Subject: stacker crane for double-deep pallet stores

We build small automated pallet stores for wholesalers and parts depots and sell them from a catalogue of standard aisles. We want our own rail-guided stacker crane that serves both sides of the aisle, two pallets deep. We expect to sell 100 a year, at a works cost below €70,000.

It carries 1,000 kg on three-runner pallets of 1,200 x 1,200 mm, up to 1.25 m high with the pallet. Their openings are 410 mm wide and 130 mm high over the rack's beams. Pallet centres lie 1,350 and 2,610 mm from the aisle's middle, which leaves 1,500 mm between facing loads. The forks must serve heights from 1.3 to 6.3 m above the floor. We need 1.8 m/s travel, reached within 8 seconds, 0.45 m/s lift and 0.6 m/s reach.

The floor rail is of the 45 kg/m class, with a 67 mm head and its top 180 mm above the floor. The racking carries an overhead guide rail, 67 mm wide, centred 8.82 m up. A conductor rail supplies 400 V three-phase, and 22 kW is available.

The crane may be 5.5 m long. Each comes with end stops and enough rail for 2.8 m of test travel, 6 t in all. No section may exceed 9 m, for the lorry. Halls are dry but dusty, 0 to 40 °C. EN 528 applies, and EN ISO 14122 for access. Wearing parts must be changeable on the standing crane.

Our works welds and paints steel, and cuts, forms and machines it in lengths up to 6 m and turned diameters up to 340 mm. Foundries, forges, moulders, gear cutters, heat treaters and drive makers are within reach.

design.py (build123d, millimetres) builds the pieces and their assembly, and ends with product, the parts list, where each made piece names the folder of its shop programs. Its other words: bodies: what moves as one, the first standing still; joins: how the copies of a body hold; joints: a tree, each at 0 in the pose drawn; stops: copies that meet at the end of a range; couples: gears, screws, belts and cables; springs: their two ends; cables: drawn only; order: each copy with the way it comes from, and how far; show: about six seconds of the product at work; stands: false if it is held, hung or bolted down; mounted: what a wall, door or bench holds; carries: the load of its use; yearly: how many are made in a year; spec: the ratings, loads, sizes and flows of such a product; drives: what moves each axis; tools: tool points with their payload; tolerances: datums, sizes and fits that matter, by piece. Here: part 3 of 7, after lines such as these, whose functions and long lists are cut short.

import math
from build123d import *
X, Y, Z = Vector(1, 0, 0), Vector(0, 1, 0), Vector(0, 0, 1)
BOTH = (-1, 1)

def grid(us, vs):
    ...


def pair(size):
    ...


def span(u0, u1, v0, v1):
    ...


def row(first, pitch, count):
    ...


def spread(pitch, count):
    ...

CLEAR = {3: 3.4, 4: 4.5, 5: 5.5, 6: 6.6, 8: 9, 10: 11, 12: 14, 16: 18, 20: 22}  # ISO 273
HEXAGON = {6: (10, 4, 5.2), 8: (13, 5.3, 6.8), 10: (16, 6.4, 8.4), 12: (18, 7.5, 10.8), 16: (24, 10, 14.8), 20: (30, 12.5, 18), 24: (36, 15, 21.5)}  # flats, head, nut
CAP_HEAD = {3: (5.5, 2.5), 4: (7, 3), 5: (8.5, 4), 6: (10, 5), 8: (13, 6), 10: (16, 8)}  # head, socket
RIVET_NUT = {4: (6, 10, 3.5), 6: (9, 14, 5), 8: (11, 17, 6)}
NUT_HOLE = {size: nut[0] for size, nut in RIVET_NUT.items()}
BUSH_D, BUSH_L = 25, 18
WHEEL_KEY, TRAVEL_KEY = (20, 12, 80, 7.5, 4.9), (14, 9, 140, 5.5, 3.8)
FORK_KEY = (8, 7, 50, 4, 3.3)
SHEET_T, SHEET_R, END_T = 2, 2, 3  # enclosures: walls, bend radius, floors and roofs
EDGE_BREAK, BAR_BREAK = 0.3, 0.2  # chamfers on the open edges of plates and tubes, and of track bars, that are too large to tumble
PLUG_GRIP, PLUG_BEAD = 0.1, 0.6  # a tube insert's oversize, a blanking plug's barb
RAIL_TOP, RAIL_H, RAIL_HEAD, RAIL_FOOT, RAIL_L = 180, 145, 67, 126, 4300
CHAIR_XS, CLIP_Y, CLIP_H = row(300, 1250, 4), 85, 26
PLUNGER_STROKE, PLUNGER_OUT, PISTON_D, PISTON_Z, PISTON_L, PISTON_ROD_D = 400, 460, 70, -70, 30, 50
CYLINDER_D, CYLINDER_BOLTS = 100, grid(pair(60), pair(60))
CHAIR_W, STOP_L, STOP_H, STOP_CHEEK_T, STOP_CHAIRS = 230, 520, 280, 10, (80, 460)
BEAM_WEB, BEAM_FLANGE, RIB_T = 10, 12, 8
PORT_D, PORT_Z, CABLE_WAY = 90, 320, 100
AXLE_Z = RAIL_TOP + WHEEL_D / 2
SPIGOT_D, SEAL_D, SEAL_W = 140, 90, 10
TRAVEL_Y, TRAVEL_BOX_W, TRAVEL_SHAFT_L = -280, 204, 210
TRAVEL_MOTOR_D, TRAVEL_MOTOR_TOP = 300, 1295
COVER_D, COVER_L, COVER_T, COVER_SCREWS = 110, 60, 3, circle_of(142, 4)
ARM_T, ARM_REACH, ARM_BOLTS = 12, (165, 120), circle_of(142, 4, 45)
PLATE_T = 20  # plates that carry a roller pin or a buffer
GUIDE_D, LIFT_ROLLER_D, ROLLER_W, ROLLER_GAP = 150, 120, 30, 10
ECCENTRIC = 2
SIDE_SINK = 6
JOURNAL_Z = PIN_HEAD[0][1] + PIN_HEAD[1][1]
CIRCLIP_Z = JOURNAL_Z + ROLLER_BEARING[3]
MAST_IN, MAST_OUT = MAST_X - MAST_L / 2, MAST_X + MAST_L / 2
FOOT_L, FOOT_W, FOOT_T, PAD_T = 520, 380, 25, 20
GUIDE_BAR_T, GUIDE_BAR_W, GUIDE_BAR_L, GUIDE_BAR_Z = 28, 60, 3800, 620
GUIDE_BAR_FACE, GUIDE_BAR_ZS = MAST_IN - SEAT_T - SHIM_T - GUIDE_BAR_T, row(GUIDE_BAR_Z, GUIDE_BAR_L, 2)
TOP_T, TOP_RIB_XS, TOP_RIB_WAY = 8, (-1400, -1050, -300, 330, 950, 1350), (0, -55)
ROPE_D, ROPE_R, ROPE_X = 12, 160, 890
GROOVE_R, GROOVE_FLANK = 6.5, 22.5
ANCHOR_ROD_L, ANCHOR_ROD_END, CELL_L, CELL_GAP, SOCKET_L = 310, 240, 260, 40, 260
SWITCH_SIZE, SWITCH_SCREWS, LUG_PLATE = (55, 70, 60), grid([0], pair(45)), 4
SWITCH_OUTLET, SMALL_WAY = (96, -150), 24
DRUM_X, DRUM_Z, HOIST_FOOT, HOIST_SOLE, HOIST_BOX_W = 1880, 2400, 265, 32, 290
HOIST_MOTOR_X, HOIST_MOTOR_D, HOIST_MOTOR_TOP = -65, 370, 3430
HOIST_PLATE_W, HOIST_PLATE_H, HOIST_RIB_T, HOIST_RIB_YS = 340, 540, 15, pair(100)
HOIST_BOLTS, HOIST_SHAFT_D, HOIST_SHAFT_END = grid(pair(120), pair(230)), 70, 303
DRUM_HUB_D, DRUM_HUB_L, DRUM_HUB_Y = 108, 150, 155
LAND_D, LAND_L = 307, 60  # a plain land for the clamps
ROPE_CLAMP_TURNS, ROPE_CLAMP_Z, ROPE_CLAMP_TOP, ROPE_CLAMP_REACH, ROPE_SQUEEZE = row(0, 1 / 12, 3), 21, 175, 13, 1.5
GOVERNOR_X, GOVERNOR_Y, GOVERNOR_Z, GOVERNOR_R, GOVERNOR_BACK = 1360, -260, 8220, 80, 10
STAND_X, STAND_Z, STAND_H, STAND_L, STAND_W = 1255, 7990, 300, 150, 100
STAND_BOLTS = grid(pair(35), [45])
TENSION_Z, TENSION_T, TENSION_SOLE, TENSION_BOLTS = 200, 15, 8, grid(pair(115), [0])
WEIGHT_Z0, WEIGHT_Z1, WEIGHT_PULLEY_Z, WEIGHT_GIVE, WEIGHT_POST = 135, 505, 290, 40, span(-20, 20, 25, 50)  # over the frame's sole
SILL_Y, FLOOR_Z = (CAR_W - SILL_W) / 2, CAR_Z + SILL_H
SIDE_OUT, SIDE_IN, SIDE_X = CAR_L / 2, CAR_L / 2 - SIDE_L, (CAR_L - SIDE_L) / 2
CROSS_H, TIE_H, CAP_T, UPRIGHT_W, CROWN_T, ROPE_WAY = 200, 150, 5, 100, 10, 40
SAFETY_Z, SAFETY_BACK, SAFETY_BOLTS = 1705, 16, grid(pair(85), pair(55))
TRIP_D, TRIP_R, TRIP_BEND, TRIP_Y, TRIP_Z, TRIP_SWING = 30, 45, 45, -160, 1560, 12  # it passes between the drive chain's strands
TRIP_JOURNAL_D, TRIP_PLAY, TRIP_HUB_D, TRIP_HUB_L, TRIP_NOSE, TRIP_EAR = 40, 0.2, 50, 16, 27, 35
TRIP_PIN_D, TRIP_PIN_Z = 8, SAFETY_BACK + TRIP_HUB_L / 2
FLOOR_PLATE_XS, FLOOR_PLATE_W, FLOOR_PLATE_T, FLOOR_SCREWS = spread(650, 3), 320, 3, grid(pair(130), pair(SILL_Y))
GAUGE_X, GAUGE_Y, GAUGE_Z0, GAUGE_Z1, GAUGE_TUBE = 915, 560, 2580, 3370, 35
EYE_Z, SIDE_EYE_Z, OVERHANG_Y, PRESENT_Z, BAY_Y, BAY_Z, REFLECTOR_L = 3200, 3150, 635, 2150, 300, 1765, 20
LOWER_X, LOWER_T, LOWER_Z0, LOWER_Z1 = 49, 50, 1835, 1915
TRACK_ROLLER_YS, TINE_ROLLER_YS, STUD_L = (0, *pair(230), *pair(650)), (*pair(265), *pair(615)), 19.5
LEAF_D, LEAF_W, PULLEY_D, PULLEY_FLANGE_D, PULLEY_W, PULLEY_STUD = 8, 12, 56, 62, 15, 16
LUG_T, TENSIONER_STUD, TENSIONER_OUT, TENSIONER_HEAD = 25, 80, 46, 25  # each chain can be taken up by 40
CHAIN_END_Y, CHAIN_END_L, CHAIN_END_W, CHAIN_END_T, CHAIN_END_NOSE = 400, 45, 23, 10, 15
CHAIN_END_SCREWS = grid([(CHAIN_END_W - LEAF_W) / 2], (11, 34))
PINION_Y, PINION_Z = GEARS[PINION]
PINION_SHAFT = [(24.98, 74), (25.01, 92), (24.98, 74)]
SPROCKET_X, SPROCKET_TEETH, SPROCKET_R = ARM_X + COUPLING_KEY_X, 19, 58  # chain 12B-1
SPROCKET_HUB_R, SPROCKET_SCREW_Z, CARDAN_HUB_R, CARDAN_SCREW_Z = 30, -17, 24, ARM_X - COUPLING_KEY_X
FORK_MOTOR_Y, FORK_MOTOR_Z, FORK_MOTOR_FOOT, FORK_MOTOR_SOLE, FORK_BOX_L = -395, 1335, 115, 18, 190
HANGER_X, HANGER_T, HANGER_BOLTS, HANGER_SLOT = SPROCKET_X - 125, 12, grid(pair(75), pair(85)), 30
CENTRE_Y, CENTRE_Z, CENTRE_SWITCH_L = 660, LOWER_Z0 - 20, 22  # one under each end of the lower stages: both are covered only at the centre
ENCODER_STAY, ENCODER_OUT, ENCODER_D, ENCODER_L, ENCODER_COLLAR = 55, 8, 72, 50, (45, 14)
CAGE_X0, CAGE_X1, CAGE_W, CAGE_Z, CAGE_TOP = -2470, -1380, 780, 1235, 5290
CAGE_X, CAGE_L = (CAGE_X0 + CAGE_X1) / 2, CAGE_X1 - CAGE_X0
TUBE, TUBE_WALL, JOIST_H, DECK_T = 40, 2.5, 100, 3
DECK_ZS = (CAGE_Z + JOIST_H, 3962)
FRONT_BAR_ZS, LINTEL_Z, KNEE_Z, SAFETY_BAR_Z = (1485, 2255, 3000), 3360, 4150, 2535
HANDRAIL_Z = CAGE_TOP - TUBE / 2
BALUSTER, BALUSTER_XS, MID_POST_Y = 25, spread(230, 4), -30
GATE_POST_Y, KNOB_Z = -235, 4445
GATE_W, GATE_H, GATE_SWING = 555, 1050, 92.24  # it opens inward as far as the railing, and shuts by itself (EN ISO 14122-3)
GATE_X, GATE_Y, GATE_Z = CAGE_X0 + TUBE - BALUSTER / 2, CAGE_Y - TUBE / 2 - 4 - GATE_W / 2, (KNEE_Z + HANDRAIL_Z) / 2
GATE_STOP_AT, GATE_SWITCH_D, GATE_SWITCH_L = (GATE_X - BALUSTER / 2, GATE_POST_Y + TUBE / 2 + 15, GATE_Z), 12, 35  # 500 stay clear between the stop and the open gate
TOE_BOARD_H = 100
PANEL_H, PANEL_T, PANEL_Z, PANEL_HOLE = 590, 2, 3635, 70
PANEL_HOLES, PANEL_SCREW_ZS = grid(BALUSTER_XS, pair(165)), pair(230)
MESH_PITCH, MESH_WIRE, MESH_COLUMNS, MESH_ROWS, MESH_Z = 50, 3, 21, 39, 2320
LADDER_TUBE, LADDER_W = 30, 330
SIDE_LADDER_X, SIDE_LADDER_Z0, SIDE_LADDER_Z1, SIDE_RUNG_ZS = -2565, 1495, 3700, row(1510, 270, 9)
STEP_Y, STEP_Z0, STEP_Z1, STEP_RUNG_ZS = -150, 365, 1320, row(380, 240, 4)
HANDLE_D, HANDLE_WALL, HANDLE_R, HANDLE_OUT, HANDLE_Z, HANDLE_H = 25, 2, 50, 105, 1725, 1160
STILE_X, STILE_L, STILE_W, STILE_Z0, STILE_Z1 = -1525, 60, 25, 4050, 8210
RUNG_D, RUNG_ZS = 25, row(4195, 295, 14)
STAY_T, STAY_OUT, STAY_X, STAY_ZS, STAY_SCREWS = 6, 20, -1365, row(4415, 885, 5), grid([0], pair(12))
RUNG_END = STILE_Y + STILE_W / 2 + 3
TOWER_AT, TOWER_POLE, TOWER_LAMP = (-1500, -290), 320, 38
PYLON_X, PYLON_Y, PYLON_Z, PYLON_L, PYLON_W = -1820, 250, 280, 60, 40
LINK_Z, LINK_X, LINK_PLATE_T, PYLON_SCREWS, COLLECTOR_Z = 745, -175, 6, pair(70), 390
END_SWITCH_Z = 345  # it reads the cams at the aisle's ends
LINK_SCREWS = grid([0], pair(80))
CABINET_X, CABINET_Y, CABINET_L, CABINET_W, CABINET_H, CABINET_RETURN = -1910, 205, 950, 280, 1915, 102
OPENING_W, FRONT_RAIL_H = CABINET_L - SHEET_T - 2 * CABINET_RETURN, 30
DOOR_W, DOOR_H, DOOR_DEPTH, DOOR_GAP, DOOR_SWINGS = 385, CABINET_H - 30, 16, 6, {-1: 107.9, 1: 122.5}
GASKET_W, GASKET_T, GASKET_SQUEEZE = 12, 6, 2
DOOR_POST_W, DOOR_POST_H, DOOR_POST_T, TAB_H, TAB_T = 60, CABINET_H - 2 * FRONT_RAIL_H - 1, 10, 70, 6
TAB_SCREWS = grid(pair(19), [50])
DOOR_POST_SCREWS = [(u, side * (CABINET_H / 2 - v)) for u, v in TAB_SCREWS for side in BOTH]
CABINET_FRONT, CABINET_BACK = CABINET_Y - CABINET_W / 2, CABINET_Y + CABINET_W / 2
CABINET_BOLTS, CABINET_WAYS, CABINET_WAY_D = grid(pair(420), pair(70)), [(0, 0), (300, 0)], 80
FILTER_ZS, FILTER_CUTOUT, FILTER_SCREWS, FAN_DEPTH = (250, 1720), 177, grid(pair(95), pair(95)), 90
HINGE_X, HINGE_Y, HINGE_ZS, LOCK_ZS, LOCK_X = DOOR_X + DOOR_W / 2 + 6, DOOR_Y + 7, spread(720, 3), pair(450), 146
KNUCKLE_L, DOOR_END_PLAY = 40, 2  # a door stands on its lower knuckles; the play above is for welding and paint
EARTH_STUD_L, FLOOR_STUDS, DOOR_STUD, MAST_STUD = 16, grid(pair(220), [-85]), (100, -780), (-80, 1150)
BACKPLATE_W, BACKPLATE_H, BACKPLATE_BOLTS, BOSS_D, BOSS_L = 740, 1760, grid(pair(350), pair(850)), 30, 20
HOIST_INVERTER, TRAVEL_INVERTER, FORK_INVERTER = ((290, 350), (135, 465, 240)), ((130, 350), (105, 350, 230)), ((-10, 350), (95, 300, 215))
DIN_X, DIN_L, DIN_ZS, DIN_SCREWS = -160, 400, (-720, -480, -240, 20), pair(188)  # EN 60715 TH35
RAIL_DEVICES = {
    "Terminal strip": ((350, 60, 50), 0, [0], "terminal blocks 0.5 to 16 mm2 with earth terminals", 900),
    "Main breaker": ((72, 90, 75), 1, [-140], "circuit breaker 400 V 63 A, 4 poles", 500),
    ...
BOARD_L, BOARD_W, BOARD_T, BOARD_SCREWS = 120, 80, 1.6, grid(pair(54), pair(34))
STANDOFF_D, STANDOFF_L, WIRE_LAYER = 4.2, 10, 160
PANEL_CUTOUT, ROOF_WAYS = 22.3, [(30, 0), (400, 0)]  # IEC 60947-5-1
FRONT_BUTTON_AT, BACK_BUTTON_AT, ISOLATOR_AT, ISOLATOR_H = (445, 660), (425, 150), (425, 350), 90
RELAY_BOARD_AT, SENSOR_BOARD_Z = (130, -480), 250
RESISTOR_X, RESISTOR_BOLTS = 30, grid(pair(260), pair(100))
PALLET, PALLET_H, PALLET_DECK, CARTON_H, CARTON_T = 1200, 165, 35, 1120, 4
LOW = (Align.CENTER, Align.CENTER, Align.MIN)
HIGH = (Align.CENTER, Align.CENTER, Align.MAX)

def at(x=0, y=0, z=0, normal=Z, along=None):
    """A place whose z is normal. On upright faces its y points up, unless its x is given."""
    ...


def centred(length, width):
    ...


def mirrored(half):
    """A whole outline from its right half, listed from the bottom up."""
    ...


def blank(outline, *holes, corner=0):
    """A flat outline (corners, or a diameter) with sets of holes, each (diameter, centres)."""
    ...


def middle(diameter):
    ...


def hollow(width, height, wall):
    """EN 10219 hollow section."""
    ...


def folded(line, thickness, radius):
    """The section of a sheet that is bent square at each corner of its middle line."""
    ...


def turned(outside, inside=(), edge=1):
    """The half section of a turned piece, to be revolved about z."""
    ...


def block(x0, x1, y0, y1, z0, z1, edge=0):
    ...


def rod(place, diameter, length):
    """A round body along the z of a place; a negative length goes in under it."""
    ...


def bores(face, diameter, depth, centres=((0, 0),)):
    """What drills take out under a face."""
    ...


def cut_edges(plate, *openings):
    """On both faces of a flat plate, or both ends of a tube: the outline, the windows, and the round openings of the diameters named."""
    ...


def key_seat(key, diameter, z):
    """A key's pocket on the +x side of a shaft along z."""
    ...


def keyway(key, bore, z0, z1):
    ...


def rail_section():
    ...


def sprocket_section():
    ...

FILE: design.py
def make_deck():
    """Notched for the outer posts; both floors have the same holes."""
    cabinet = Pos(CABINET_X - CAGE_X, CABINET_Y)
    with BuildPart() as part:
        with BuildSketch():
            add(blank(span(-CAGE_L / 2, CAGE_L / 2 - TUBE - 1, *pair(CAGE_W / 2)), (NUT_HOLE[6], [(TOWER_AT[0] - CAGE_X, TOWER_AT[1])])))
            with Locations(*grid([-CAGE_L / 2], pair(CAGE_W / 2))):
                Rectangle(2 * TUBE + 2, 2 * TUBE + 2, mode=Mode.SUBTRACT)
            for diameter, centres in ((CLEAR[6], CABINET_BOLTS), (CABINET_WAY_D, CABINET_WAYS)):
                with Locations(cabinet), Locations(*centres):
                    Circle(diameter / 2, mode=Mode.SUBTRACT)
        extrude(amount=DECK_T)
        chamfer(cut_edges(part, CABINET_WAY_D), EDGE_BREAK)
    return part.part


def make_mullion():
    with BuildPart() as part:
        extrude(hollow(TUBE, TUBE, TUBE_WALL), DECK_ZS[1] - LINTEL_Z - 1.5 * TUBE)
    return part.part


def make_railing_foot():
    with BuildPart() as part:
        extrude(hollow(TUBE, TUBE, TUBE_WALL), KNEE_Z - TUBE / 2 - DECK_ZS[1] - DECK_T)
    return part.part


def make_railing_post():
    with BuildPart() as part:
        extrude(hollow(TUBE, TUBE, TUBE_WALL), HANDRAIL_Z - KNEE_Z - TUBE)
        chamfer(cut_edges(part), EDGE_BREAK)
    return part.part


def make_baluster():
    with BuildPart() as part:
        extrude(hollow(BALUSTER, BALUSTER, 2), HANDRAIL_Z - KNEE_Z - TUBE)
    return part.part


def make_gate_rail():
    with BuildPart() as part:
        extrude(hollow(BALUSTER, BALUSTER, 2), GATE_W / 2, both=True)
    return part.part


def make_gate_bar():
    with BuildPart() as part:
        extrude(hollow(BALUSTER, BALUSTER, 2), GATE_H / 2 - BALUSTER, both=True)
    return part.part


def make_gate_stile():
    with BuildPart() as part:
        add(make_gate_bar())
        add(bores(at(-BALUSTER / 2, 0, KNOB_Z - GATE_Z, -X), NUT_HOLE[6], 2), mode=Mode.SUBTRACT)
    return part.part


def make_gate_stop():
    with BuildPart() as part:
        extrude(blank(centred(30, 160), middle(GATE_SWITCH_D)), STAY_T)
    return part.part


def make_railing_gusset():
    with BuildPart() as part:
        extrude(blank([(0, 0), (55, 0), (55, 30), (10, 110), (0, 110)]), CAP_T)
    return part.part


def make_side_toe_board():
    with BuildPart() as part:
        extrude(blank(span(*pair(CAGE_L / 2 - TUBE - 1), 0, TOE_BOARD_H)), DECK_T)
        chamfer(cut_edges(part), EDGE_BREAK)
    return part.part


def make_end_toe_board():
    with BuildPart() as part:
        extrude(blank(span(*pair(CAGE_W / 2 - TUBE - 1), 0, TOE_BOARD_H)), DECK_T)
        chamfer(cut_edges(part), EDGE_BREAK)
    return part.part


def make_sign_panel():
    screws = grid(pair((CAGE_L - TUBE) / 2), PANEL_SCREW_ZS)
    with BuildPart() as part:
        extrude(blank(centred(CAGE_L, PANEL_H), (PANEL_HOLE, PANEL_HOLES), (CLEAR[6], screws), corner=4), PANEL_T)
        chamfer(cut_edges(part, PANEL_HOLE), EDGE_BREAK)
    return part.part


def make_side_stile():
    with BuildPart() as part:
        extrude(hollow(LADDER_TUBE, LADDER_TUBE, 2), SIDE_LADDER_Z1 - SIDE_LADDER_Z0)
        chamfer(cut_edges(part), EDGE_BREAK)
    return part.part


def make_step_stile():
    with BuildPart() as part:
        extrude(hollow(LADDER_TUBE, LADDER_TUBE, 2), STEP_Z1 - STEP_Z0)
        chamfer(cut_edges(part), EDGE_BREAK)
    return part.part


def make_square_rung():
    with BuildPart() as part:
        extrude(hollow(LADDER_TUBE, LADDER_TUBE, 2), (LADDER_W - LADDER_TUBE) / 2, both=True)
    return part.part


def make_ladder_stub():
    with BuildPart() as part:
        extrude(hollow(LADDER_TUBE, LADDER_TUBE, 2), CAGE_X0 - SIDE_LADDER_X - LADDER_TUBE / 2)
    return part.part


def make_grab_handle():
    with BuildPart() as part:
        with BuildLine():
            FilletPolyline((0, 0), (HANDLE_OUT, 0), (HANDLE_OUT, HANDLE_H), (0, HANDLE_H), radius=HANDLE_R)
        sweep(Plane.YZ * blank(HANDLE_D, middle(HANDLE_D - 2 * HANDLE_WALL)))
    return part.part


def make_mast_stile():
    with BuildPart() as part:
        extrude(hollow(STILE_L, STILE_W, 2), STILE_Z1 - STILE_Z0)
        add(bores(at(0, STILE_W / 2, -STILE_Z0, Y), RUNG_D, STILE_W, grid([0], RUNG_ZS)), mode=Mode.SUBTRACT)
    return part.part


def make_mast_rung():
    with BuildPart() as part:
        extrude(blank(RUNG_D, middle(RUNG_D - 4)), RUNG_END, both=True)
    return part.part


def make_ladder_stay():
    back = STILE_X - STAY_X - STILE_L / 2 + 5
    with BuildPart() as part:
        extrude(blank([(back, -45), (-70, -45), (18, -22), (18, 22), (-70, 45), (back, 45)], (CLEAR[6], STAY_SCREWS)), STAY_T)
    return part.part


def make_stay_spacer():
    """Holds a stay off the mast, so that the ladder is wide enough."""
    with BuildPart() as part:
        extrude(blank(span(-18, 18, -22, 22), (CLEAR[6], STAY_SCREWS)), STAY_OUT)
    return part.part


def make_pylon():
    """Hangs under the cage with the data link, the current collector and the travel limit switch."""
    with BuildPart() as part:
        extrude(hollow(PYLON_L, PYLON_W, 4), CAGE_Z - PYLON_Z)
        for side, z in ((-1, LINK_Z), (1, COLLECTOR_Z)):
            add(bores(at(0, side * PYLON_W / 2, z - PYLON_Z, Y * side), NUT_HOLE[8], 4, grid([0], PYLON_SCREWS)), mode=Mode.SUBTRACT)
        add(bores(at(0, -PYLON_W / 2, END_SWITCH_Z - PYLON_Z, -Y), NUT_HOLE[6], 4, SWITCH_SCREWS), mode=Mode.SUBTRACT)
        chamfer(cut_edges(part), EDGE_BREAK)
    return part.part


def make_link_plate():
    taps = [(LINK_X + u, v) for u, v in LINK_SCREWS]
    with BuildPart() as part:
        extrude(blank(span(-270, 18, -112, 112), (CLEAR[8], grid([0], PYLON_SCREWS)), (6, taps), corner=5), LINK_PLATE_T)
    return part.part


# ======================================================================== Cabinet
def make_cabinet_shell():
    u, v = (CABINET_L - SHEET_T) / 2, (CABINET_W - SHEET_T) / 2
    with BuildPart() as part:
        extrude(folded(mirrored([(u - CABINET_RETURN, -v), (u, -v), (u, v)]), SHEET_T, SHEET_R), CABINET_H)
        with BuildSketch(Plane.YZ.offset(CABINET_L / 2)):
            with Locations(*grid([0], FILTER_ZS)):
                RectangleRounded(FILTER_CUTOUT, FILTER_CUTOUT, 2)
                with Locations(*FILTER_SCREWS):
                    Circle(NUT_HOLE[4] / 2)
        extrude(amount=-SHEET_T, mode=Mode.SUBTRACT)
        for side, centres in zip(BOTH, ([FRONT_BUTTON_AT], [BACK_BUTTON_AT, ISOLATOR_AT])):
            add(bores(at(0, side * CABINET_W / 2, 0, Y * side), PANEL_CUTOUT, SHEET_T, centres), mode=Mode.SUBTRACT)
    return part.part


def make_front_rail():
    """Closes the cabinet's front above and below the opening."""
    with BuildPart() as part:
        extrude(blank(centred(OPENING_W, FRONT_RAIL_H)), DOOR_POST_T)
    return part.part


def make_cabinet_floor():
    with BuildPart() as part:
        extrude(blank(centred(CABINET_L, CABINET_W), (NUT_HOLE[6], CABINET_BOLTS), (CABINET_WAY_D, CABINET_WAYS), corner=4), END_T)
        chamfer(cut_edges(part), EDGE_BREAK)
    return part.part


def make_cabinet_roof():
    taps = [(RESISTOR_X + u, v) for u, v in RESISTOR_BOLTS]
    with BuildPart() as part:
        extrude(blank(centred(CABINET_L, CABINET_W), (NUT_HOLE[6], taps), (SMALL_WAY, ROOF_WAYS), corner=4), END_T)
        chamfer(cut_edges(part), EDGE_BREAK)
    return part.part


def door(*holes):
    """Its face lies on z = 0; its four folded edges, welded at the corners, press into the gasket."""
    bend = SHEET_R + SHEET_T
    with BuildPart() as part:
        for plane, across, along in ((Plane.XZ, DOOR_W, DOOR_H), (Plane.YZ, DOOR_H, DOOR_W)):
            u = (across - SHEET_T) / 2
            extrude(plane * folded(mirrored([(u, -DOOR_DEPTH), (u, -SHEET_T / 2)]), SHEET_T, SHEET_R), along / 2 - bend, both=True)
        add(bores(at(), PANEL_CUTOUT, SHEET_T, holes), mode=Mode.SUBTRACT)
    return part.part


def make_left_door():
    return door(*grid([LOCK_X], LOCK_ZS))


def make_right_door():
    return door(*grid([-LOCK_X], LOCK_ZS))


def make_door_post():
    """Both doors shut on it, and their locks' cams reach behind it. It comes out to let the mounting plate pass."""
    with BuildPart() as part:
        extrude(blank(centred(DOOR_POST_W, DOOR_POST_H), (CLEAR[6], DOOR_POST_SCREWS)), DOOR_POST_T)
        chamfer(cut_edges(part), EDGE_BREAK)
    return part.part


def make_post_tab():
    with BuildPart() as part:
        extrude(blank(span(-60, 60, 0, TAB_H), (6, TAB_SCREWS)), TAB_T)
    return part.part


def inverter_screws(inverter):
    (u, v), (_, height, _) = inverter
    return [(u, v + dv) for dv in pair(height / 2 + 12)]


def make_mounting_plate():
    inverters = [centre for inverter in (HOIST_INVERTER, TRAVEL_INVERTER, FORK_INVERTER) for centre in inverter_screws(inverter)]
    rails = grid([DIN_X + u for u in DIN_SCREWS], DIN_ZS)
    board = [(RELAY_BOARD_AT[0] + u, RELAY_BOARD_AT[1] + v) for u, v in BOARD_SCREWS]
    with BuildPart() as part:
        extrude(blank(centred(BACKPLATE_W, BACKPLATE_H), (CLEAR[8], BACKPLATE_BOLTS), (NUT_HOLE[6], inverters), (NUT_HOLE[4], rails), (STANDOFF_D, board), corner=5), END_T)
    return part.part


def make_plate_boss():
    with BuildPart() as part:
        extrude(blank(BOSS_D, middle(8)), BOSS_L)
    return part.part


def make_brake_relay_board():
    with BuildPart() as part:
        extrude(blank(centred(BOARD_L, BOARD_W), (3.2, BOARD_SCREWS)), BOARD_T)
    return part.part


def make_sensor_board():
    with BuildPart() as part:
        extrude(blank(centred(BOARD_L, BOARD_W), (3.2, BOARD_SCREWS)), BOARD_T)
    return part.part


# ======================================================================== Bought: fasteners, keys and bearings
def hexagon(flats, height):
    with BuildPart() as part:
        with BuildSketch():
            RegularPolygon(flats / 2, 6, major_radius=False)
        extrude(amount=height)
    return part.part


def make_bolt(size, length):
    with BuildPart() as part:
        add(hexagon(*HEXAGON[size][:2]))
        Cylinder(size / 2, length, align=HIGH)
    return part.part


def make_nut(size):
    with BuildPart() as part:
        add(hexagon(*HEXAGON[size][::2]))
        Hole(size / 2)
    return part.part


def make_cap_screw(size, length):
    head, socket = CAP_HEAD[size]
    with BuildPart() as part:
        Cylinder(head / 2, size, align=LOW)
        Cylinder(size / 2, length, align=HIGH)
        add(Pos(0, 0, 0.45 * size) * hexagon(socket, size), mode=Mode.SUBTRACT)
    return part.part


def make_set_screw(size, length):
    with BuildPart() as part:
        Cylinder(size / 2, length, align=HIGH)
        chamfer(part.edges().sort_by(Axis.Z)[0], size / 10)
        add(hexagon(size / 2, -size / 2), mode=Mode.SUBTRACT)
    return part.part

def make_sunk_screw(size, length):
    with BuildPart() as part:
        revolve(Plane.XZ * blank([(0, -length), (size / 2, -length), (size / 2, -0.62 * size), (1.12 * size, 0), (0, 0)]), Axis.Z)
        add(hexagon(size / 2 + 1, -0.44 * size), mode=Mode.SUBTRACT)
    return part.part


def make_dowel(diameter, length):
    with BuildPart() as part:
        revolve(turned([(diameter, length)], edge=diameter / 20), Axis.Z)
    return part.part


def make_key(key):
    with BuildPart() as part:
        with BuildSketch():
            SlotOverall(key[2], key[0])
        extrude(amount=key[1])
    return part.part


def make_ring(bore, outside, width):
    with BuildPart() as part:
        extrude(blank(outside, middle(bore)), width)
    return part.part


def make_circlip(bore, outside, thickness, gap):
    with BuildPart() as part:
        add(make_ring(bore, outside, thickness))
        add(block(0, outside, *pair(gap / 2), 0, thickness), mode=Mode.SUBTRACT)
    return part.part


def make_rivet_nut(size):
    """Flush in its hole; the small head and the bulge behind the wall are left out."""
    hole, length, plain = RIVET_NUT[size]
    with BuildPart() as part:
        extrude(blank(hole, middle(size)), -length)
        add(bores(at(), CLEAR[size], plain), mode=Mode.SUBTRACT)
    return part.part


def make_inner_ring(bearing):
    return make_ring(bearing[0], bearing[1], bearing[3])


def make_outer_ring(bearing):
    """With its rolling elements, cage and seals."""
    return make_ring(bearing[1] + 0.04, bearing[2], bearing[3])


def make_sealing_cap():
    with BuildPart() as part:
        Cylinder(SEAL_D / 2, SEAL_W, align=LOW)
        Cylinder(SEAL_D / 2 - 3, SEAL_W - 3, align=LOW, mode=Mode.SUBTRACT)
    return part.part


def make_anchor_rod():
    with BuildPart() as part:
        Cylinder(10, ANCHOR_ROD_L, align=HIGH)
    return part.part


def make_lifting_eye():
    """Its screw and the ring that swivels on it are one piece."""
    with BuildPart() as part:
        with Locations(at(z=26, normal=Y)):
            Torus(21, 4.9)
        Cone(15, 11, 10, align=LOW)
        Cylinder(6, 20, align=HIGH)
    return part.part


def make_buffer(diameter, length):
    with BuildPart() as part:
        Cylinder(diameter / 2, length, align=LOW)
        fillet(part.edges().sort_by(Axis.Z)[-1], 12)
        Cylinder(6, 18, align=HIGH)
    return part.part


def make_plug(diameter, wall):
    """Its bead snaps behind the wall."""
    r, back = diameter / 2, -wall - 0.1
    shank = [(r - 1.5, 0), (r - 1.5, back - 4), (r - 0.5, back - 4), (r + PLUG_BEAD, back - 1), (r + PLUG_BEAD, back), (r, back), (r, 0)]
    with BuildPart() as part:
        Cylinder(diameter / 2 + 11, 3, align=LOW)
        chamfer(part.edges().sort_by(Axis.Z)[-1], 2)
        revolve(Plane.XZ * blank(shank), Axis.Z)
    return part.part


def make_grommet(diameter):
    with BuildPart() as part:
        Cylinder(diameter / 2 + 5, 3, align=LOW)
        Cylinder(diameter / 2, TOP_T + 2, align=HIGH)
        Hole(diameter / 2 - 2)
    return part.part


def make_cable_sleeve():
    """Lines the cable way through a pad and the beam's wall."""
    with BuildPart() as part:
        Cylinder(CABLE_WAY / 2, PAD_T + BEAM_FLANGE + 8, align=HIGH)
        Hole(CABLE_WAY / 2 - 3)
    return part.part


def make_stile_cap():
    with BuildPart() as part:
        extrude(blank(centred(STILE_L + 2, STILE_W + 2), corner=4), 25)
        extrude(blank(centred(STILE_L - 4, STILE_W - 4), corner=2), -20)
    return part.part


def make_rung_plug():
    with BuildPart() as part:
        Cylinder(RUNG_D / 2 + 1, 4, align=LOW)
        Cylinder((RUNG_D + PLUG_GRIP) / 2 - 2, 12, align=HIGH)
    return part.part


# ======================================================================== Bought: the track
def make_floor_rail():
    with BuildPart() as part:
        extrude(Plane.YZ * rail_section(), RAIL_L)
    return part.part


def make_rail_chair():
    with BuildPart() as part:
        extrude(blank(centred(120, CHAIR_W), (16, grid([0], pair(CLIP_Y)))), RAIL_TOP - RAIL_H)
    return part.part


def make_rail_clip():
    with BuildPart() as part:
        extrude(blank(span(-30, 30, 42, 110), (CLEAR[16], [(0, CLIP_Y)]), corner=6), CLIP_H)
        extrude(Pos(0, 0, RAIL_H) * (Plane.YZ * rail_section()), 30, both=True, mode=Mode.SUBTRACT)
    return part.part


def make_end_stop():
    """The hydraulic buffer's cylinder; its flange lies on z = 0."""
    with BuildPart() as part:
        extrude(blank(centred(160, 160), (CLEAR[16], CYLINDER_BOLTS), corner=12), PLATE_T)
        Cylinder(CYLINDER_D / 2, 600, align=HIGH)
        add([rod(at(z=PISTON_Z - PLUNGER_STROKE), PISTON_D + 0.1, PLUNGER_STROKE + PISTON_L), rod(at(z=PISTON_Z), PISTON_ROD_D + 0.1, PLUNGER_OUT)], mode=Mode.SUBTRACT)
    return part.part


def make_end_stop_plunger():
    with BuildPart() as part:
        revolve(Pos(0, 0, PISTON_Z) * turned([(PISTON_D, PISTON_L), (PISTON_ROD_D, PLUNGER_OUT - PISTON_Z - 2 * PISTON_L), (90, PISTON_L)]), Axis.Z)
    return part.part


# ======================================================================== Bought: drives
def brake_motor(diameter, length):
    """Along z from its flange: finned stator with the terminal box on +x, then the cowl over brake, fan and encoder."""
    r, cowl = diameter / 2, 0.55 * length
    with BuildPart() as part:
        with Locations((0, 0, cowl)):
            Cylinder(r, length - cowl, align=LOW)
        fillet(part.edges().sort_by(Axis.Z)[-1], r / 6)
        with BuildSketch(Plane.XY.offset(length)):
            with PolarLocations(0.5 * r, 16):
                Rectangle(0.5 * r, 0.06 * r)
        extrude(amount=-4, mode=Mode.SUBTRACT)
        extrude(Plane.XY.offset(0.8 * length) * blank(diameter + 2, middle(diameter - 4)), 4, mode=Mode.SUBTRACT)
        Cylinder(0.97 * r, 0.05 * length, align=LOW)
        with BuildSketch():
            Circle(0.84 * r)
            with PolarLocations(0.86 * r, 28):
                Rectangle(0.2 * r, 0.05 * r)
        extrude(amount=cowl)
        add(block(0.7 * r, 1.6 * r, *pair(0.5 * r), 0.25 * length, 0.54 * length, r / 20))
    return part.part


def make_travel_gearmotor():
    """Helical-bevel, hollow shaft along y, motor upright."""
    neck, foot = 205, 285
    with BuildPart() as part:
        extrude(Plane.XZ * blank(mirrored([(135, -112), (135, 90), (100, neck)]), corner=25), TRAVEL_BOX_W / 2 - 8, both=True)
        extrude(Plane.XZ * blank(175), TRAVEL_BOX_W / 2, both=True)
        with BuildSketch(Plane.XZ):  # cast ribs
            with PolarLocations(100, 5, 0, 180, endpoint=True):
                Rectangle(56, 10)
            with Locations(*grid(pair(45), [130])):
                Rectangle(10, 130)
        extrude(amount=TRAVEL_BOX_W / 2 - 2, both=True)
        add([block(x - 22, x + 22, *pair(TRAVEL_BOX_W / 2), -118, -85, 3) for x in pair(120)])
        revolve(Plane.XZ * blank([(0, neck - 10), (100, neck - 10), (100, neck), (115, neck), (115, neck + 18), (100, neck + 18), (100, foot - 30), (140, foot), (0, foot)]), Axis.Z)
        add(Pos(0, 0, foot) * Rot(0, 0, -20) * brake_motor(TRAVEL_MOTOR_D, TRAVEL_MOTOR_TOP - AXLE_Z - foot))
        face = at(0, TRAVEL_BOX_W / 2, 0, Y)
        add(bores(face, 70.1, TRAVEL_BOX_W) + bores(face, 12, 24, ARM_BOLTS) + bores(NEAR * face, 6, 14, COVER_SCREWS), mode=Mode.SUBTRACT)
    return part.part


def make_shaft_cover():
    with BuildPart() as part:
        revolve(turned([(165, COVER_T), (COVER_D, COVER_L - COVER_T)]), Axis.Z)
        add([rod(at(), COVER_D - 2 * COVER_T, COVER_L - COVER_T), *bores(at(z=COVER_T), CLEAR[6], COVER_T, COVER_SCREWS)], mode=Mode.SUBTRACT)
    return part.part


def make_travel_hollow_shaft():
    with BuildPart() as part:
        extrude(blank(70, middle(50)), TRAVEL_SHAFT_L / 2, both=True)
        add(keyway(TRAVEL_KEY, 50, *pair(TRAVEL_SHAFT_L / 2)), mode=Mode.SUBTRACT)
    return part.part


def make_hoist_gearmotor():
    """Helical-bevel, feet toward -x, a shaft end on each side, motor upright."""
    neck, foot, sole = 280, 340, HOIST_SOLE - HOIST_FOOT
    outline = [(sole - 10, -185), (90, -185), (165, -100), (165, 100), (85, neck), (-195, neck), (-195, 185), (sole - 10, 185)]
    with BuildPart() as part:
        extrude(Plane.XZ * blank(outline, corner=10), 92, both=True)
        extrude(Plane.XZ * blank(260), HOIST_BOX_W / 2, both=True)
        add(block(sole, 0, *pair(HOIST_BOX_W / 2 - 12), -110, 110))
        extrude(Plane.YZ.offset(-HOIST_FOOT) * blank(centred(HOIST_BOX_W + 10, HOIST_PLATE_H - 20), (CLEAR[20], HOIST_BOLTS), corner=15), HOIST_SOLE)
        add(rod(at(HOIST_MOTOR_X, 0, neck), 280, foot - neck))
        add(Pos(HOIST_MOTOR_X, 0, foot) * Rot(0, 0, 90) * brake_motor(HOIST_MOTOR_D, HOIST_MOTOR_TOP - DRUM_Z - foot))
        add(bores(at(0, HOIST_BOX_W / 2, 0, Y), 85.1, HOIST_BOX_W), mode=Mode.SUBTRACT)
    return part.part


def make_hoist_shaft():
    with BuildPart() as part:
        Cylinder(HOIST_SHAFT_D / 2, 2 * HOIST_SHAFT_END)
        Cylinder(85 / 2, 2 * DRUM_HUB_Y)
        for side in BOTH:
            add(key_seat(WHEEL_KEY, HOIST_SHAFT_D, side * (DRUM_HUB_Y + DRUM_HUB_L / 2)), mode=Mode.SUBTRACT)
            add(bores(at(0, 0, side * HOIST_SHAFT_END, Z * side), 20, 42), mode=Mode.SUBTRACT)
    return part.part


def make_rope_clamp():
    """Its top lies on z = 0. Only its heel touches the drum, so the bolt's pull goes into the rope."""
    drum = at(0, 0, -ROPE_CLAMP_TOP, X)
    with BuildPart() as part:
        extrude(blank(span(-19, 22, -20, 20), middle(CLEAR[12]), corner=4), -25)
        add([rod(drum * Pos(0, 0, -20), LAND_D, 50), rod(drum * Pos(0, 0, -12), LAND_D + ROPE_D, 50)], mode=Mode.SUBTRACT)
        with Locations(drum * Pos(0, 0, ROPE_CLAMP_REACH)):
            Torus(LAND_D / 2 + ROPE_D - ROPE_SQUEEZE - GROOVE_R, GROOVE_R, mode=Mode.SUBTRACT)
    return part.part


def make_fork_gearmotor():
    """Helical, in line along x, hung by its feet."""
    with BuildPart() as part:
        extrude(Plane.YZ * blank(span(-62, 62, -85, FORK_MOTOR_FOOT - 5), corner=25), FORK_BOX_L / 2, both=True)
        extrude(Plane.XY.offset(FORK_MOTOR_FOOT) * blank(centred(FORK_BOX_L, 205), (CLEAR[12], HANGER_BOLTS), corner=10), -FORK_MOTOR_SOLE)
        add(at(-FORK_BOX_L / 2, 0, 0, -X, Y) * brake_motor(156, 490))
        add(bores(at(FORK_BOX_L / 2, 0, 0, X), 25.1, 60), mode=Mode.SUBTRACT)
    return part.part


def make_fork_motor_shaft():
    with BuildPart() as part:
        add(rod(at(z=30), 25, -120))
        add(key_seat(FORK_KEY, 25, 0), mode=Mode.SUBTRACT)
    return part.part


def make_sprocket():
    with BuildPart() as part:
        extrude(sprocket_section(), 5.5, both=True)
        Cylinder(SPROCKET_R - 8, 20)
        Cylinder(SPROCKET_HUB_R, 50)
        Hole(25 / 2)
        add([keyway(FORK_KEY, 25, -25, 25), rod(at(z=SPROCKET_SCREW_Z, normal=-X), 6, SPROCKET_HUB_R)], mode=Mode.SUBTRACT)
    return part.part


def make_torque_limiter():
    """A sprocket between two friction linings, with disc springs and their nut."""
    with BuildPart() as part:
        add(make_sprocket())
        revolve(Plane.XZ * blank([(28, 10), (46, 10), (46, 12), (38, 16), (38, 24), (28, 24)]), Axis.Z)
    return part.part


def make_drive_chain():
    """Its side plates and the outer edge of its links; pins and rollers are left out."""
    length = math.dist((FORK_MOTOR_Y, FORK_MOTOR_Z), (PINION_Y, PINION_Z))
    with BuildPart() as part:
        for r, half, mode in ((SPROCKET_R + 8, 9, Mode.ADD), (SPROCKET_R + 4, 6, Mode.SUBTRACT), (SPROCKET_R - 8, 9, Mode.SUBTRACT)):
            with BuildSketch():
                SlotCenterPoint((length / 2, 0), (length, 0), 2 * r)
            extrude(amount=half, both=True, mode=mode)
    return part.part


def make_cardan_shaft():
    half = CARDAN_SCREW_Z + 25
    with BuildPart() as part:
        revolve(Pos(0, 0, -half) * turned([(48, 60), (60, 35), (34, 2 * half - 190), (60, 35), (48, 60)], edge=3), Axis.Z)
        for z in (-half, half - 57):
            add([rod(at(z=z), 25, 57), keyway(FORK_KEY, 25, z, z + 57)], mode=Mode.SUBTRACT)
        add([rod(at(z=z, normal=-X), 6, CARDAN_HUB_R) for z in pair(CARDAN_SCREW_Z)], mode=Mode.SUBTRACT)
    return part.part


def make_fork_encoder():
    """Hollow-shaft type; the foot of its stay stands under z = 0."""
    with BuildPart() as part:
        Cylinder(ENCODER_D / 2, ENCODER_L, align=LOW)
        extrude(blank(span(-10, 10, -ENCODER_STAY - 10, 0)), 2)
        Hole(16.05)
        with Locations((0, -ENCODER_STAY)):
            Cylinder(8, ENCODER_OUT, align=HIGH)
            Hole(CLEAR[6] / 2)
    return part.part


def make_fork_encoder_hub():
    diameter, width = ENCODER_COLLAR
    with BuildPart() as part:
        revolve(turned([(32, ENCODER_L + 1), ENCODER_COLLAR], [(25, ENCODER_L + 1 + width)], 0.5), Axis.Z)
        add(rod(at(z=ENCODER_L + 8, normal=-X), 6, diameter / 2), mode=Mode.SUBTRACT)
    return part.part


def make_track_roller(roller):
    """Its stud and the ring that turns on it are one piece."""
    diameter, width, stud_d, shoulder, _ = roller
    with BuildPart() as part:
        revolve(Pos(0, 0, shoulder) * turned([(diameter, width)]), Axis.Z)
        Cylinder(stud_d / 2 + 4, shoulder + width + 0.8, align=LOW)
        chamfer(part.edges().sort_by(Axis.Z)[-1], 0.7)
        Cylinder(stud_d / 2 + 0.02, STUD_L, align=HIGH)
    return part.part


def make_chain_roller():
    """Its stud and the flanged ring that turns on it are one piece."""
    with BuildPart() as part:
        add(rod(at(z=1), PULLEY_FLANGE_D, PULLEY_W))
        extrude(Plane.XY.offset(1 + PULLEY_W / 2) * blank(PULLEY_FLANGE_D, middle(PULLEY_D)), LEAF_W / 2, both=True, mode=Mode.SUBTRACT)
        Cylinder(PULLEY_STUD / 2 + 4, 1, align=LOW)
        Cylinder(PULLEY_STUD / 2 + 0.02, STUD_L, align=HIGH)
    return part.part


def make_chain_tensioner():
    """The chain is pinned in its head; a nut on each side of the lug sets and locks it."""
    with BuildPart() as part:
        Box(LEAF_W, CHAIN_END_T, TENSIONER_HEAD, align=LOW)
        Cylinder(3, TENSIONER_STUD, align=HIGH)
    return part.part


def make_chain_end():
    """The chain is pinned in its nose."""
    nose, wide = LEAF_W / 2, CHAIN_END_W - LEAF_W / 2
    outline = [(-nose, -CHAIN_END_NOSE), (nose, -CHAIN_END_NOSE), (nose, 0), (wide, 0), (wide, CHAIN_END_L), (-nose, CHAIN_END_L)]
    with BuildPart() as part:
        extrude(blank(outline, (6, CHAIN_END_SCREWS)), CHAIN_END_T / 2, both=True)
    return part.part


# ======================================================================== Bought: ropes' ends and fall protection
def make_load_cell():
    with BuildPart() as part:
        revolve(turned([(40, 35), (66, CELL_L - 70), (40, 35)], edge=4), Axis.Z)
        add(bores(at(z=CELL_L), 20, 35) + bores(at(normal=-Z), 20, 35), mode=Mode.SUBTRACT)
    return part.part


def make_wedge_socket():
    with BuildPart() as part:
        extrude(Plane.YZ * blank(mirrored([(16, -SOCKET_L), (38, -90), (38, -45), (16, -20)]), corner=8), 20, both=True)
        add(rod(at(z=30), 20, -55))
        add(bores(at(z=-SOCKET_L, normal=-Z), ROPE_D + 1, 60), mode=Mode.SUBTRACT)
    return part.part


def make_governor():
    """Its back plate lies on z = 0, about the wheel's axis; the switch stands beside the wheel, below its axis."""
    bolts = [(STAND_X - GOVERNOR_X + u, STAND_Z - GOVERNOR_Z + v) for u, v in STAND_BOLTS]
    with BuildPart() as part:
        extrude(blank([(-175, -230), (-40, -230), (60, -60), (60, 60), (-60, 60), (-175, 0)], (CLEAR[12], bolts), corner=10), GOVERNOR_BACK)
        Cylinder(15, 52, align=LOW)
        add(block(-165, -115, -150, -70, GOVERNOR_BACK - 3, 45, 3))
    return part.part


def make_governor_wheel():
    with BuildPart() as part:
        revolve(Plane.XZ * blank([(15.05, -15), (112, -15), (112, -8), (GOVERNOR_R - 3, -3), (GOVERNOR_R - 3, 3), (112, 8), (112, 15), (15.05, 15)]), Axis.Z)
    return part.part


def make_tension_frame():
    """A guide post between two stops; the switch beside the lower one tells a stretched or broken rope."""
    low, high = WEIGHT_Z0 - WEIGHT_GIVE, WEIGHT_Z1 + WEIGHT_GIVE
    with BuildPart() as part:
        extrude(blank(centred(270, 110), (CLEAR[12], TENSION_BOLTS), corner=8), TENSION_SOLE)
        extrude(blank(WEIGHT_POST), high)
        add([block(-30, 30, 15, 55, 0, low), block(30, 70, 20, 50, 35, low - 3), block(-45, 45, -30, 58, high, high + 30, 4)])
    return part.part


def make_tension_weight():
    """It slides on the post, and hangs in the governor rope by its pulley."""
    with BuildPart() as part:
        add(block(-58, 70, -45, 62, WEIGHT_Z0, WEIGHT_Z1, 5))
        with BuildSketch():
            add(blank(WEIGHT_POST))
            offset(amount=0.3)
        extrude(amount=WEIGHT_Z1, mode=Mode.SUBTRACT)
        add(rod(at(0, 9, WEIGHT_PULLEY_Z, -Y), 176, 18), mode=Mode.SUBTRACT)
        add(rod(at(0, 20, WEIGHT_PULLEY_Z, -Y), 20, 72))
    return part.part


def make_tension_pulley():
    with BuildPart() as part:
        revolve(Plane.XZ * blank([(10.05, -8), (84, -8), (84, -5), (GOVERNOR_R - 3, -3), (GOVERNOR_R - 3, 3), (84, 5), (84, 8), (10.05, 8)]), Axis.Z)
    return part.part


def make_safety_gear():
    """Its back lies on z = 0, its jaws stand 2 clear of the guide bar; an ear on each side can take the trip shaft."""
    ear, jaw = TRIP_Z - SAFETY_Z, GUIDE_BAR_FACE - SIDE_OUT - 2
    outline = mirrored([(TRIP_EAR - TRIP_Y, ear - TRIP_EAR), (TRIP_EAR - TRIP_Y, ear + TRIP_EAR), (105, -80), (105, 85)])
    with BuildPart() as part:
        extrude(blank(outline, (CLEAR[12], SAFETY_BOLTS), (TRIP_JOURNAL_D + TRIP_PLAY, grid(pair(TRIP_Y), [ear])), corner=8), SAFETY_BACK)
        add(block(-64, 64, -130, 80, 0, MAST_IN - SIDE_OUT - 5, 4))
        add(block(*pair(GUIDE_BAR_W / 2 + 2), -140, 90, jaw, 70), mode=Mode.SUBTRACT)
        for side, share in grid(BOTH, (0, 0.5, 1)):
            add(Pos(-side * TRIP_Y, ear) * Rot(0, 0, side * share * TRIP_SWING) * block(-3, 3, -TRIP_NOSE - 1, 0, 0, SAFETY_BACK), mode=Mode.SUBTRACT)
    return part.part


def make_safety_gear_hub():
    """Works the eccentric; its nose limits the swing."""
    with BuildPart() as part:
        revolve(Pos(0, 0, 1) * turned([(TRIP_JOURNAL_D, SAFETY_BACK - 0.5), (TRIP_HUB_D, TRIP_HUB_L)], edge=0.5), Axis.Z)
        add(block(-3, 3, -TRIP_NOSE, 0, 1, SAFETY_BACK))
        Hole(TRIP_D / 2)
        add(rod(at(0, -TRIP_HUB_D / 2, TRIP_PIN_Z, Y), TRIP_PIN_D, TRIP_HUB_D), mode=Mode.SUBTRACT)
    return part.part


# ======================================================================== Bought: electrics and fittings
def lugged_case(width, height, depth, screws):
    """A case on z = 0, with a flat lug for a screw above and below."""
    with BuildPart() as part:
        add(block(*pair(width / 2), *pair(height / 2), 0, depth, 3))
        extrude(blank(centred(24, 2 * screws[1][1] + 16), (CLEAR[6], screws), corner=4), LUG_PLATE)
    return part.part


def make_limit_switch():
    return lugged_case(*SWITCH_SIZE, SWITCH_SCREWS)


def make_data_link():
    with BuildPart() as part:
        add(lugged_case(120, 135, 70, LINK_SCREWS))
        add(bores(at(-60, 0, 35, -X), 46, 4, grid(pair(32), [0])), mode=Mode.SUBTRACT)
    return part.part


def make_inverter(inverter):
    width, height, depth = inverter[1]
    with BuildPart() as part:
        add(lugged_case(width, height, depth - 10, inverter_screws(((0, 0), inverter[1]))))
        add(block(-32, 32, 20, 130, depth - 20, depth, 3))
        add([block(x - 3, x + 3, 20 - height / 2, -30, depth - 14, depth) for x in spread(14, 5)], mode=Mode.SUBTRACT)
    return part.part


def make_filter(depth):
    """A louvred filter in the cabinet's wall; the deep one holds a fan."""
    with BuildPart() as part:
        extrude(blank(centred(204, 204), (CLEAR[4], FILTER_SCREWS), corner=5), LUG_PLATE)
        with BuildSketch():
            with GridLocations(0, 16, 1, 10):
                Rectangle(160, 10)
        extrude(amount=LUG_PLATE, mode=Mode.SUBTRACT)
        extrude(blank(centred(FILTER_CUTOUT - 1, FILTER_CUTOUT - 1), middle(165), corner=4), -depth)
    return part.part


def make_din_rail():
    outline = [(13.5, 0), (13.5, 6.5), (17.5, 6.5), (17.5, 7.5), (12.5, 7.5), (12.5, 1)]
    with BuildPart() as part:
        extrude(Plane.YZ * blank(mirrored(outline)), DIN_L / 2, both=True)
        add(bores(at(z=1), CLEAR[4], 1, grid(DIN_SCREWS, [0])), mode=Mode.SUBTRACT)
    return part.part


def make_rail_device(name):
    """Switchgear that snaps on a TH35 rail, with a shoulder for its terminals above and below."""
    width, height, depth = RAIL_DEVICES[name][0]
    hook = [(17.5, 7.5), (17.5, 6.5), (16.7, 6.5), (16.7, 4.5), (18, 2), (19.5, 2), (19.5, 24), (21, 24), (21, 4)]
    outline = [*hook, (height / 2, 4), (height / 2, 0.65 * depth), (height / 4, 0.65 * depth), (height / 4, depth)]
    with BuildPart() as part:
        extrude(Plane.YZ * blank(mirrored(outline)), width / 2, both=True)
    return part.part


def make_braking_resistor():
    """Two tiers of steel grids in louvred cases, on four legs."""
    with BuildPart() as part:
        for u in pair(250):
            extrude(blank(span(u - 30, u + 30, -120, 120)), LUG_PLATE)
        add([block(u - 10, u + 10, v - 10, v + 10, 0, 520) for u, v in grid(pair(232), pair(65))])
        for z in (90, 320):
            add(block(-245, 245, -115, 115, z, z + 210, 4))
            add([block(-220, 220, y - 4, y + 4, level, level + 14) for y in pair(115) for level in row(z + 30, 34, 5)], mode=Mode.SUBTRACT)
        add(bores(at(z=LUG_PLATE), CLEAR[6], LUG_PLATE, RESISTOR_BOLTS), mode=Mode.SUBTRACT)
    return part.part


def make_current_collector():
    """Four sprung arms with copper-graphite shoes."""
    with BuildPart() as part:
        extrude(blank(centred(50, 170), (CLEAR[8], grid([0], PYLON_SCREWS)), corner=5), LINK_PLATE_T)
        add(block(-22, 22, -55, 55, 0, 35, 3))
        for v in spread(26, 4):
            extrude(Plane.XZ.offset(v) * blank([(8, 30), (-95, 92), (-60, 92), (-60, 112), (-150, 112), (-150, 92), (-115, 92), (-12, 30)]), 6, both=True)
    return part.part


def make_sensor(diameter, length):
    """A round sensor with a threaded foot."""
    with BuildPart() as part:
        Cylinder(diameter / 2, length, align=LOW)
        chamfer(part.edges().sort_by(Axis.Z)[-1], 2)
        Cylinder(3, 14, align=HIGH)
    return part.part


def make_centre_switch():
    """It senses upward, 3 under the lower stage."""
    with BuildPart() as part:
        extrude(blank(span(-9, 9, -9, LOWER_Z0 - CENTRE_Z - 3), middle(CLEAR[6]), corner=2), CENTRE_SWITCH_L)
    return part.part


def make_rack_scanner():
    with BuildPart() as part:
        add(lugged_case(55, 66, 195, SWITCH_SCREWS))
        add([rod(at(0, side * 33, 160, Y * side), 36, -3) for side in BOTH], mode=Mode.SUBTRACT)
    return part.part


def make_bay_sensor():
    """Looks along y, under the pallet on the forks, for one that stands in the rack."""
    eye = BAY_Z - FLOOR_Z - FLOOR_PLATE_T
    with BuildPart() as part:
        add(lugged_case(SWITCH_SIZE[0], 56, eye + 20, SWITCH_SCREWS))
        add(rod(at(0, 28, eye, Y), 28, -3), mode=Mode.SUBTRACT)
    return part.part


def make_overhang_sensor():
    """Its lens looks out sideways, 10 short of its end."""
    return make_sensor(18, OVERHANG_Y + 10 - GAUGE_Y - GAUGE_TUBE / 2)


def make_gate_switch():
    with BuildPart() as part:
        Cylinder(GATE_SWITCH_D / 2, GATE_SWITCH_L, align=LOW)
    return part.part


def make_stop_station():
    with BuildPart() as part:
        add(make_limit_switch())
        revolve(Pos(0, 0, SWITCH_SIZE[2]) * turned([(20, 9), (40, 14)], edge=0.5), Axis.Z)
    return part.part


def make_isolator():
    """Its body lies behind the cabinet's wall, and its threaded neck passes through it."""
    with BuildPart() as part:
        add(block(-32, 32, *pair(ISOLATOR_H / 2), -SHEET_T - 80, -SHEET_T, 3))
        add(rod(at(z=-SHEET_T), 22, 12))
    return part.part


def make_isolator_handle():
    """With a hole for a padlock."""
    with BuildPart() as part:
        revolve(turned([(64, 16)], edge=2), Axis.Z)
        add(block(-7, 7, -28, 28, 12, 40, 2))
        add([rod(at(), 22, 11), rod(at(-7, 16, 28, X), 9, 14)], mode=Mode.SUBTRACT)
    return part.part


def make_tower_pole():
    with BuildPart() as part:
        revolve(turned([(64, 15), (30, TOWER_POLE - 45), (60, 30)], edge=3), Axis.Z)
        Cylinder(3, 14, align=HIGH)
    return part.part


def make_tower_lamp():
    with BuildPart() as part:
        revolve(turned([(60, TOWER_LAMP)], edge=2), Axis.Z)
    return part.part


def make_panel_fitting(head, height):
    """A lock or a button: its head before the door, its threaded body behind it."""
    with BuildPart() as part:
        revolve(Pos(0, 0, -30) * turned([(22, 30), (30, 5), (20, 4), (head, height)], edge=0.5), Axis.Z)
    return part.part


def make_door_lock():
    with BuildPart() as part:
        add(make_panel_fitting(24, 6))
        add(rod(at(z=-30), 10.1, 12), mode=Mode.SUBTRACT)
    return part.part


def make_lock_cam():
    with BuildPart() as part:
        extrude(Plane.XY.offset(-30.2) * blank(span(-10, 38, -10, 10), corner=5), -3)
        for side in BOTH:  # a ramp on each edge draws the door onto its gasket
            extrude(Plane.YZ.offset(11) * blank([(side * 3, -30.2), (side * 10, -30.2), (side * 10, -32.7)]), 30, dir=X, mode=Mode.SUBTRACT)
        add(rod(at(z=-31), 10, 12.9))
    return part.part


def knuckles(*foot):
    """Of a hinge's fixed half, each on its foot."""
    return [solid for z in (-50.1, 20.1) for solid in (rod(at(z=z), 11, 30), block(*foot, z, z + 30))]


def make_door_hinge():
    wall = HINGE_Y - CABINET_FRONT
    with BuildPart() as part:
        add([block(wall, wall + SHEET_T, -1, 12, *pair(50.1)), *knuckles(wall, 0, -1, 5)])
        Hole(2.97)
    return part.part


def make_door_hinge_pin():
    with BuildPart() as part:
        revolve(Pos(0, 0, -49.9) * turned([(6, 100), (9, 2)], edge=0.5), Axis.Z)
    return part.part


def make_gate_hinge():
    with BuildPart() as part:
        add(knuckles(-24, 0, -6, -3.5))
        Cylinder(3, 100)
    return part.part


def make_earth_stud():
    """With its ring lug, lock washer and nut."""
    with BuildPart() as part:
        revolve(turned([(14, 4), (11, 6), (6, EARTH_STUD_L - 10)], edge=0.3), Axis.Z)
    return part.part


def make_door_gasket():
    """A frame of foam strip under a door's edges."""
    width, height = DOOR_W + DOOR_GAP, DOOR_H + DOOR_GAP
    with BuildPart() as part:
        with BuildSketch():
            Rectangle(width, height)
            Rectangle(width - 2 * GASKET_W, height - 2 * GASKET_W, mode=Mode.SUBTRACT)
        extrude(amount=GASKET_T)
    return part.part


def make_door_hinge_leaf(length=KNUCKLE_L - DOOR_END_PLAY):
    with BuildPart() as part:
        Cylinder(5.5, length)
        add(block(0, 16, -6, -3.5, *pair(length / 2)))
        Hole(3.05)
    return part.part


def make_mesh_panel():
    """Two layers of square bars."""
    width, height, half = MESH_COLUMNS * MESH_PITCH + MESH_WIRE, MESH_ROWS * MESH_PITCH + MESH_WIRE, MESH_WIRE / 2
    warp = [Solid.make_box(MESH_WIRE, height, MESH_WIRE, Plane((u - half, -height / 2, 0))) for u in spread(MESH_PITCH, MESH_COLUMNS + 1)]
    weft = [Solid.make_box(width, MESH_WIRE, MESH_WIRE, Plane((-width / 2, v - half, MESH_WIRE))) for v in spread(MESH_PITCH, MESH_ROWS + 1)]
    return Compound(warp + weft)


# ======================================================================== The load
def make_pallet():
    """Three runners along y; z = 0 is the underside of the cross boards, where the forks bear."""
    board, plank, sole = PALLET_DECK / 2, 125, PALLET_DECK - PALLET_H
    lines = spread((PALLET - plank) / 2, 3)
    with BuildPart() as part:
        with Locations(*[(x, 0, sole) for x in lines], *[(x, 0, board) for x in spread((PALLET - plank) / 7, 8)]):
            Box(plank, PALLET, board, align=LOW)
        with Locations(*grid([0], lines)):
            Box(PALLET, plank, board, align=LOW)
        with Locations(*grid(lines, lines)):
            Box(plank, plank, -sole - board, align=HIGH)
    return part.part


def make_carton():
    with BuildPart() as part:
        Box(PALLET, PALLET, CARTON_H, align=LOW)
        fillet(part.edges(), 6)
        add(block(*pair(PALLET / 2 - CARTON_T), *pair(PALLET / 2 - CARTON_T), CARTON_T, CARTON_H - CARTON_T), mode=Mode.SUBTRACT)
    return part.part


# ======================================================================== Groups, in their order of assembly
PLACES, BODIES = {}, {"track": []}
JOINS, JOINTS, STOPS, COUPLES, SPRINGS, ORDER = [], [], [], [], [], []
FAR, NEAR = Location(), Rot(0, 0, 180)  # the near end is the far end turned half round


def spot(place, *point):
    return (place * Pos(*point)).position


def direction(place, way=Z):
    return tuple(round(c, 6) for c in spot(place, *way) - place.position)


class Group:
    """Pieces that are put together aside. It notes each copy's place, body, joins and way in."""

    def __init__(self, name, body, frame=FAR):
        self.name, self.body, self.frame, self.steps = name, body, frame, []

    def copy(self, piece, place, body=None, **joins):
        PLACES.setdefault(piece, []).append(self.frame * place)
        name = f"{piece}-{len(PLACES[piece])}"
        BODIES.setdefault(body or self.body, []).append(name)
        for kind, others in joins.items():
            JOINS.extend([name, other, kind] for other in others)
        return name

    def step(self, names, way, travel=200):
        """way: where they come from, or a list of straight moves from their place outward."""
        moves = {"path": [direction(self.frame, move) for move in way]} if isinstance(way, list) else {"from": direction(self.frame, way), "travel": travel}
        self.steps.append({"put": names, **moves})

    def put(self, piece, *places, way=None, travel=None, body=None, **joins):
        """Copies come in along their own z, unless a way is given; a screw travels a little more than its length. Returns their names."""
        length = piece.rpartition("x")[2]
        travel = travel or (int(length) + 10 if length.isdigit() else 45 if piece.startswith("Nut") else 200)
        names, batches = [self.copy(piece, place, body, **joins) for place in places], {}
        for name, place in zip(names, places):
            batches.setdefault(direction(place) if way is None else None, []).append(name)
        for heading, batch in batches.items():
            self.step(batch, heading or way, travel)
        return names

    def add(self, group, way, travel=500):
        ORDER.append({"group": group.name, "steps": group.steps})
        self.step(["@" + group.name], way, travel)

    def bearing(self, kind, place, inner, outer, way):
        """inner, outer: (body, the copies that the ring is pressed to)."""
        rings = [self.copy(f"{kind} bearing {ring} ring", place, body, press=seat) for ring, (body, seat) in (("inner", inner), ("outer", outer))]
        self.step(rings, way)
        return rings


def on(face, centres, height=0):
    return [face * Pos(u, v, height) for u, v in centres]


def under(face, centres, depth=0):
    return [face * Pos(u, v, -depth) * Rot(180, 0, 0) for u, v in centres]


def hinge(body, carrier, place, **words):
    JOINTS.append({"name": body, "type": "hinge", "on": carrier, "moves": body, "at": list(place.position), "axis": direction(place), **words})


def slide(name, body, carrier, point, axis, low, high, **words):
    JOINTS.append({"name": name, "type": "slide", "on": carrier, "moves": body, "at": list(point), "axis": list(axis), "range": [low, high], **words})


def fit_roller(group, piece, place, axis=None, rail=None, way=None):
    """A roller on its bearing and eccentric pin, locked in a plate by a nut."""
    body = f"roller {len(PLACES.get('Circlip', [])) + 1}"
    stem, sink = ("Side roller pin", SIDE_SINK) if piece == "Side roller" else ("Roller pin", 0)
    unit = Group(body, group.body, group.frame * place * Pos(ECCENTRIC, 0, -sink))
    pin = [unit.copy(stem, Pos(-ECCENTRIC, 0, sink))]
    roller = unit.put(piece, Pos(0, 0, ROLLER_GAP), body=body)
    unit.bearing("Roller", Pos(0, 0, JOURNAL_Z), (group.body, pin), (body, roller), Z)
    if piece == "Top roller":
        unit.put("Roller circlip", Pos(0, 0, CIRCLIP_Z), body=body, snap=roller)
    unit.step(pin, -Z)
    unit.put("Circlip", Pos(0, 0, CIRCLIP_Z), snap=pin)
    group.add(unit, way or direction(place))
    group.put("Nut M24", *under(place, [(0, 0)], PLATE_T))
    hinge(body, group.body, unit.frame * Pos(0, 0, ROLLER_GAP + ROLLER_W / 2))
    if rail:
        COUPLES.append({"follows": body, "drive": axis, "between": [roller[0], rail], "friction": True})


def fit_set_screw(group, hub, length, body):
    """On the -x side of a hub, its tip on the shaft."""
    group.put(f"Set screw M6x{length}", hub * at(-PINION_SHAFT[0][0] / 2 - length, 0, 0, -X), body=body)


def fit_bushes(group, face, centres, tube):
    group.put("Thread bush", *on(face, centres, -BUSH_L), travel=40, weld=tube)


def fit_rivet_nuts(group, size, face, centres, wall):
    group.put(f"Rivet nut M{size}", *on(face, centres), travel=30, crimp=wall)


def fit_switches(group, *places):
    group.put("Limit switch", *places)
    group.put("Cap screw M6x12", *[screw for place in places for screw in on(place, SWITCH_SCREWS, LUG_PLATE)])
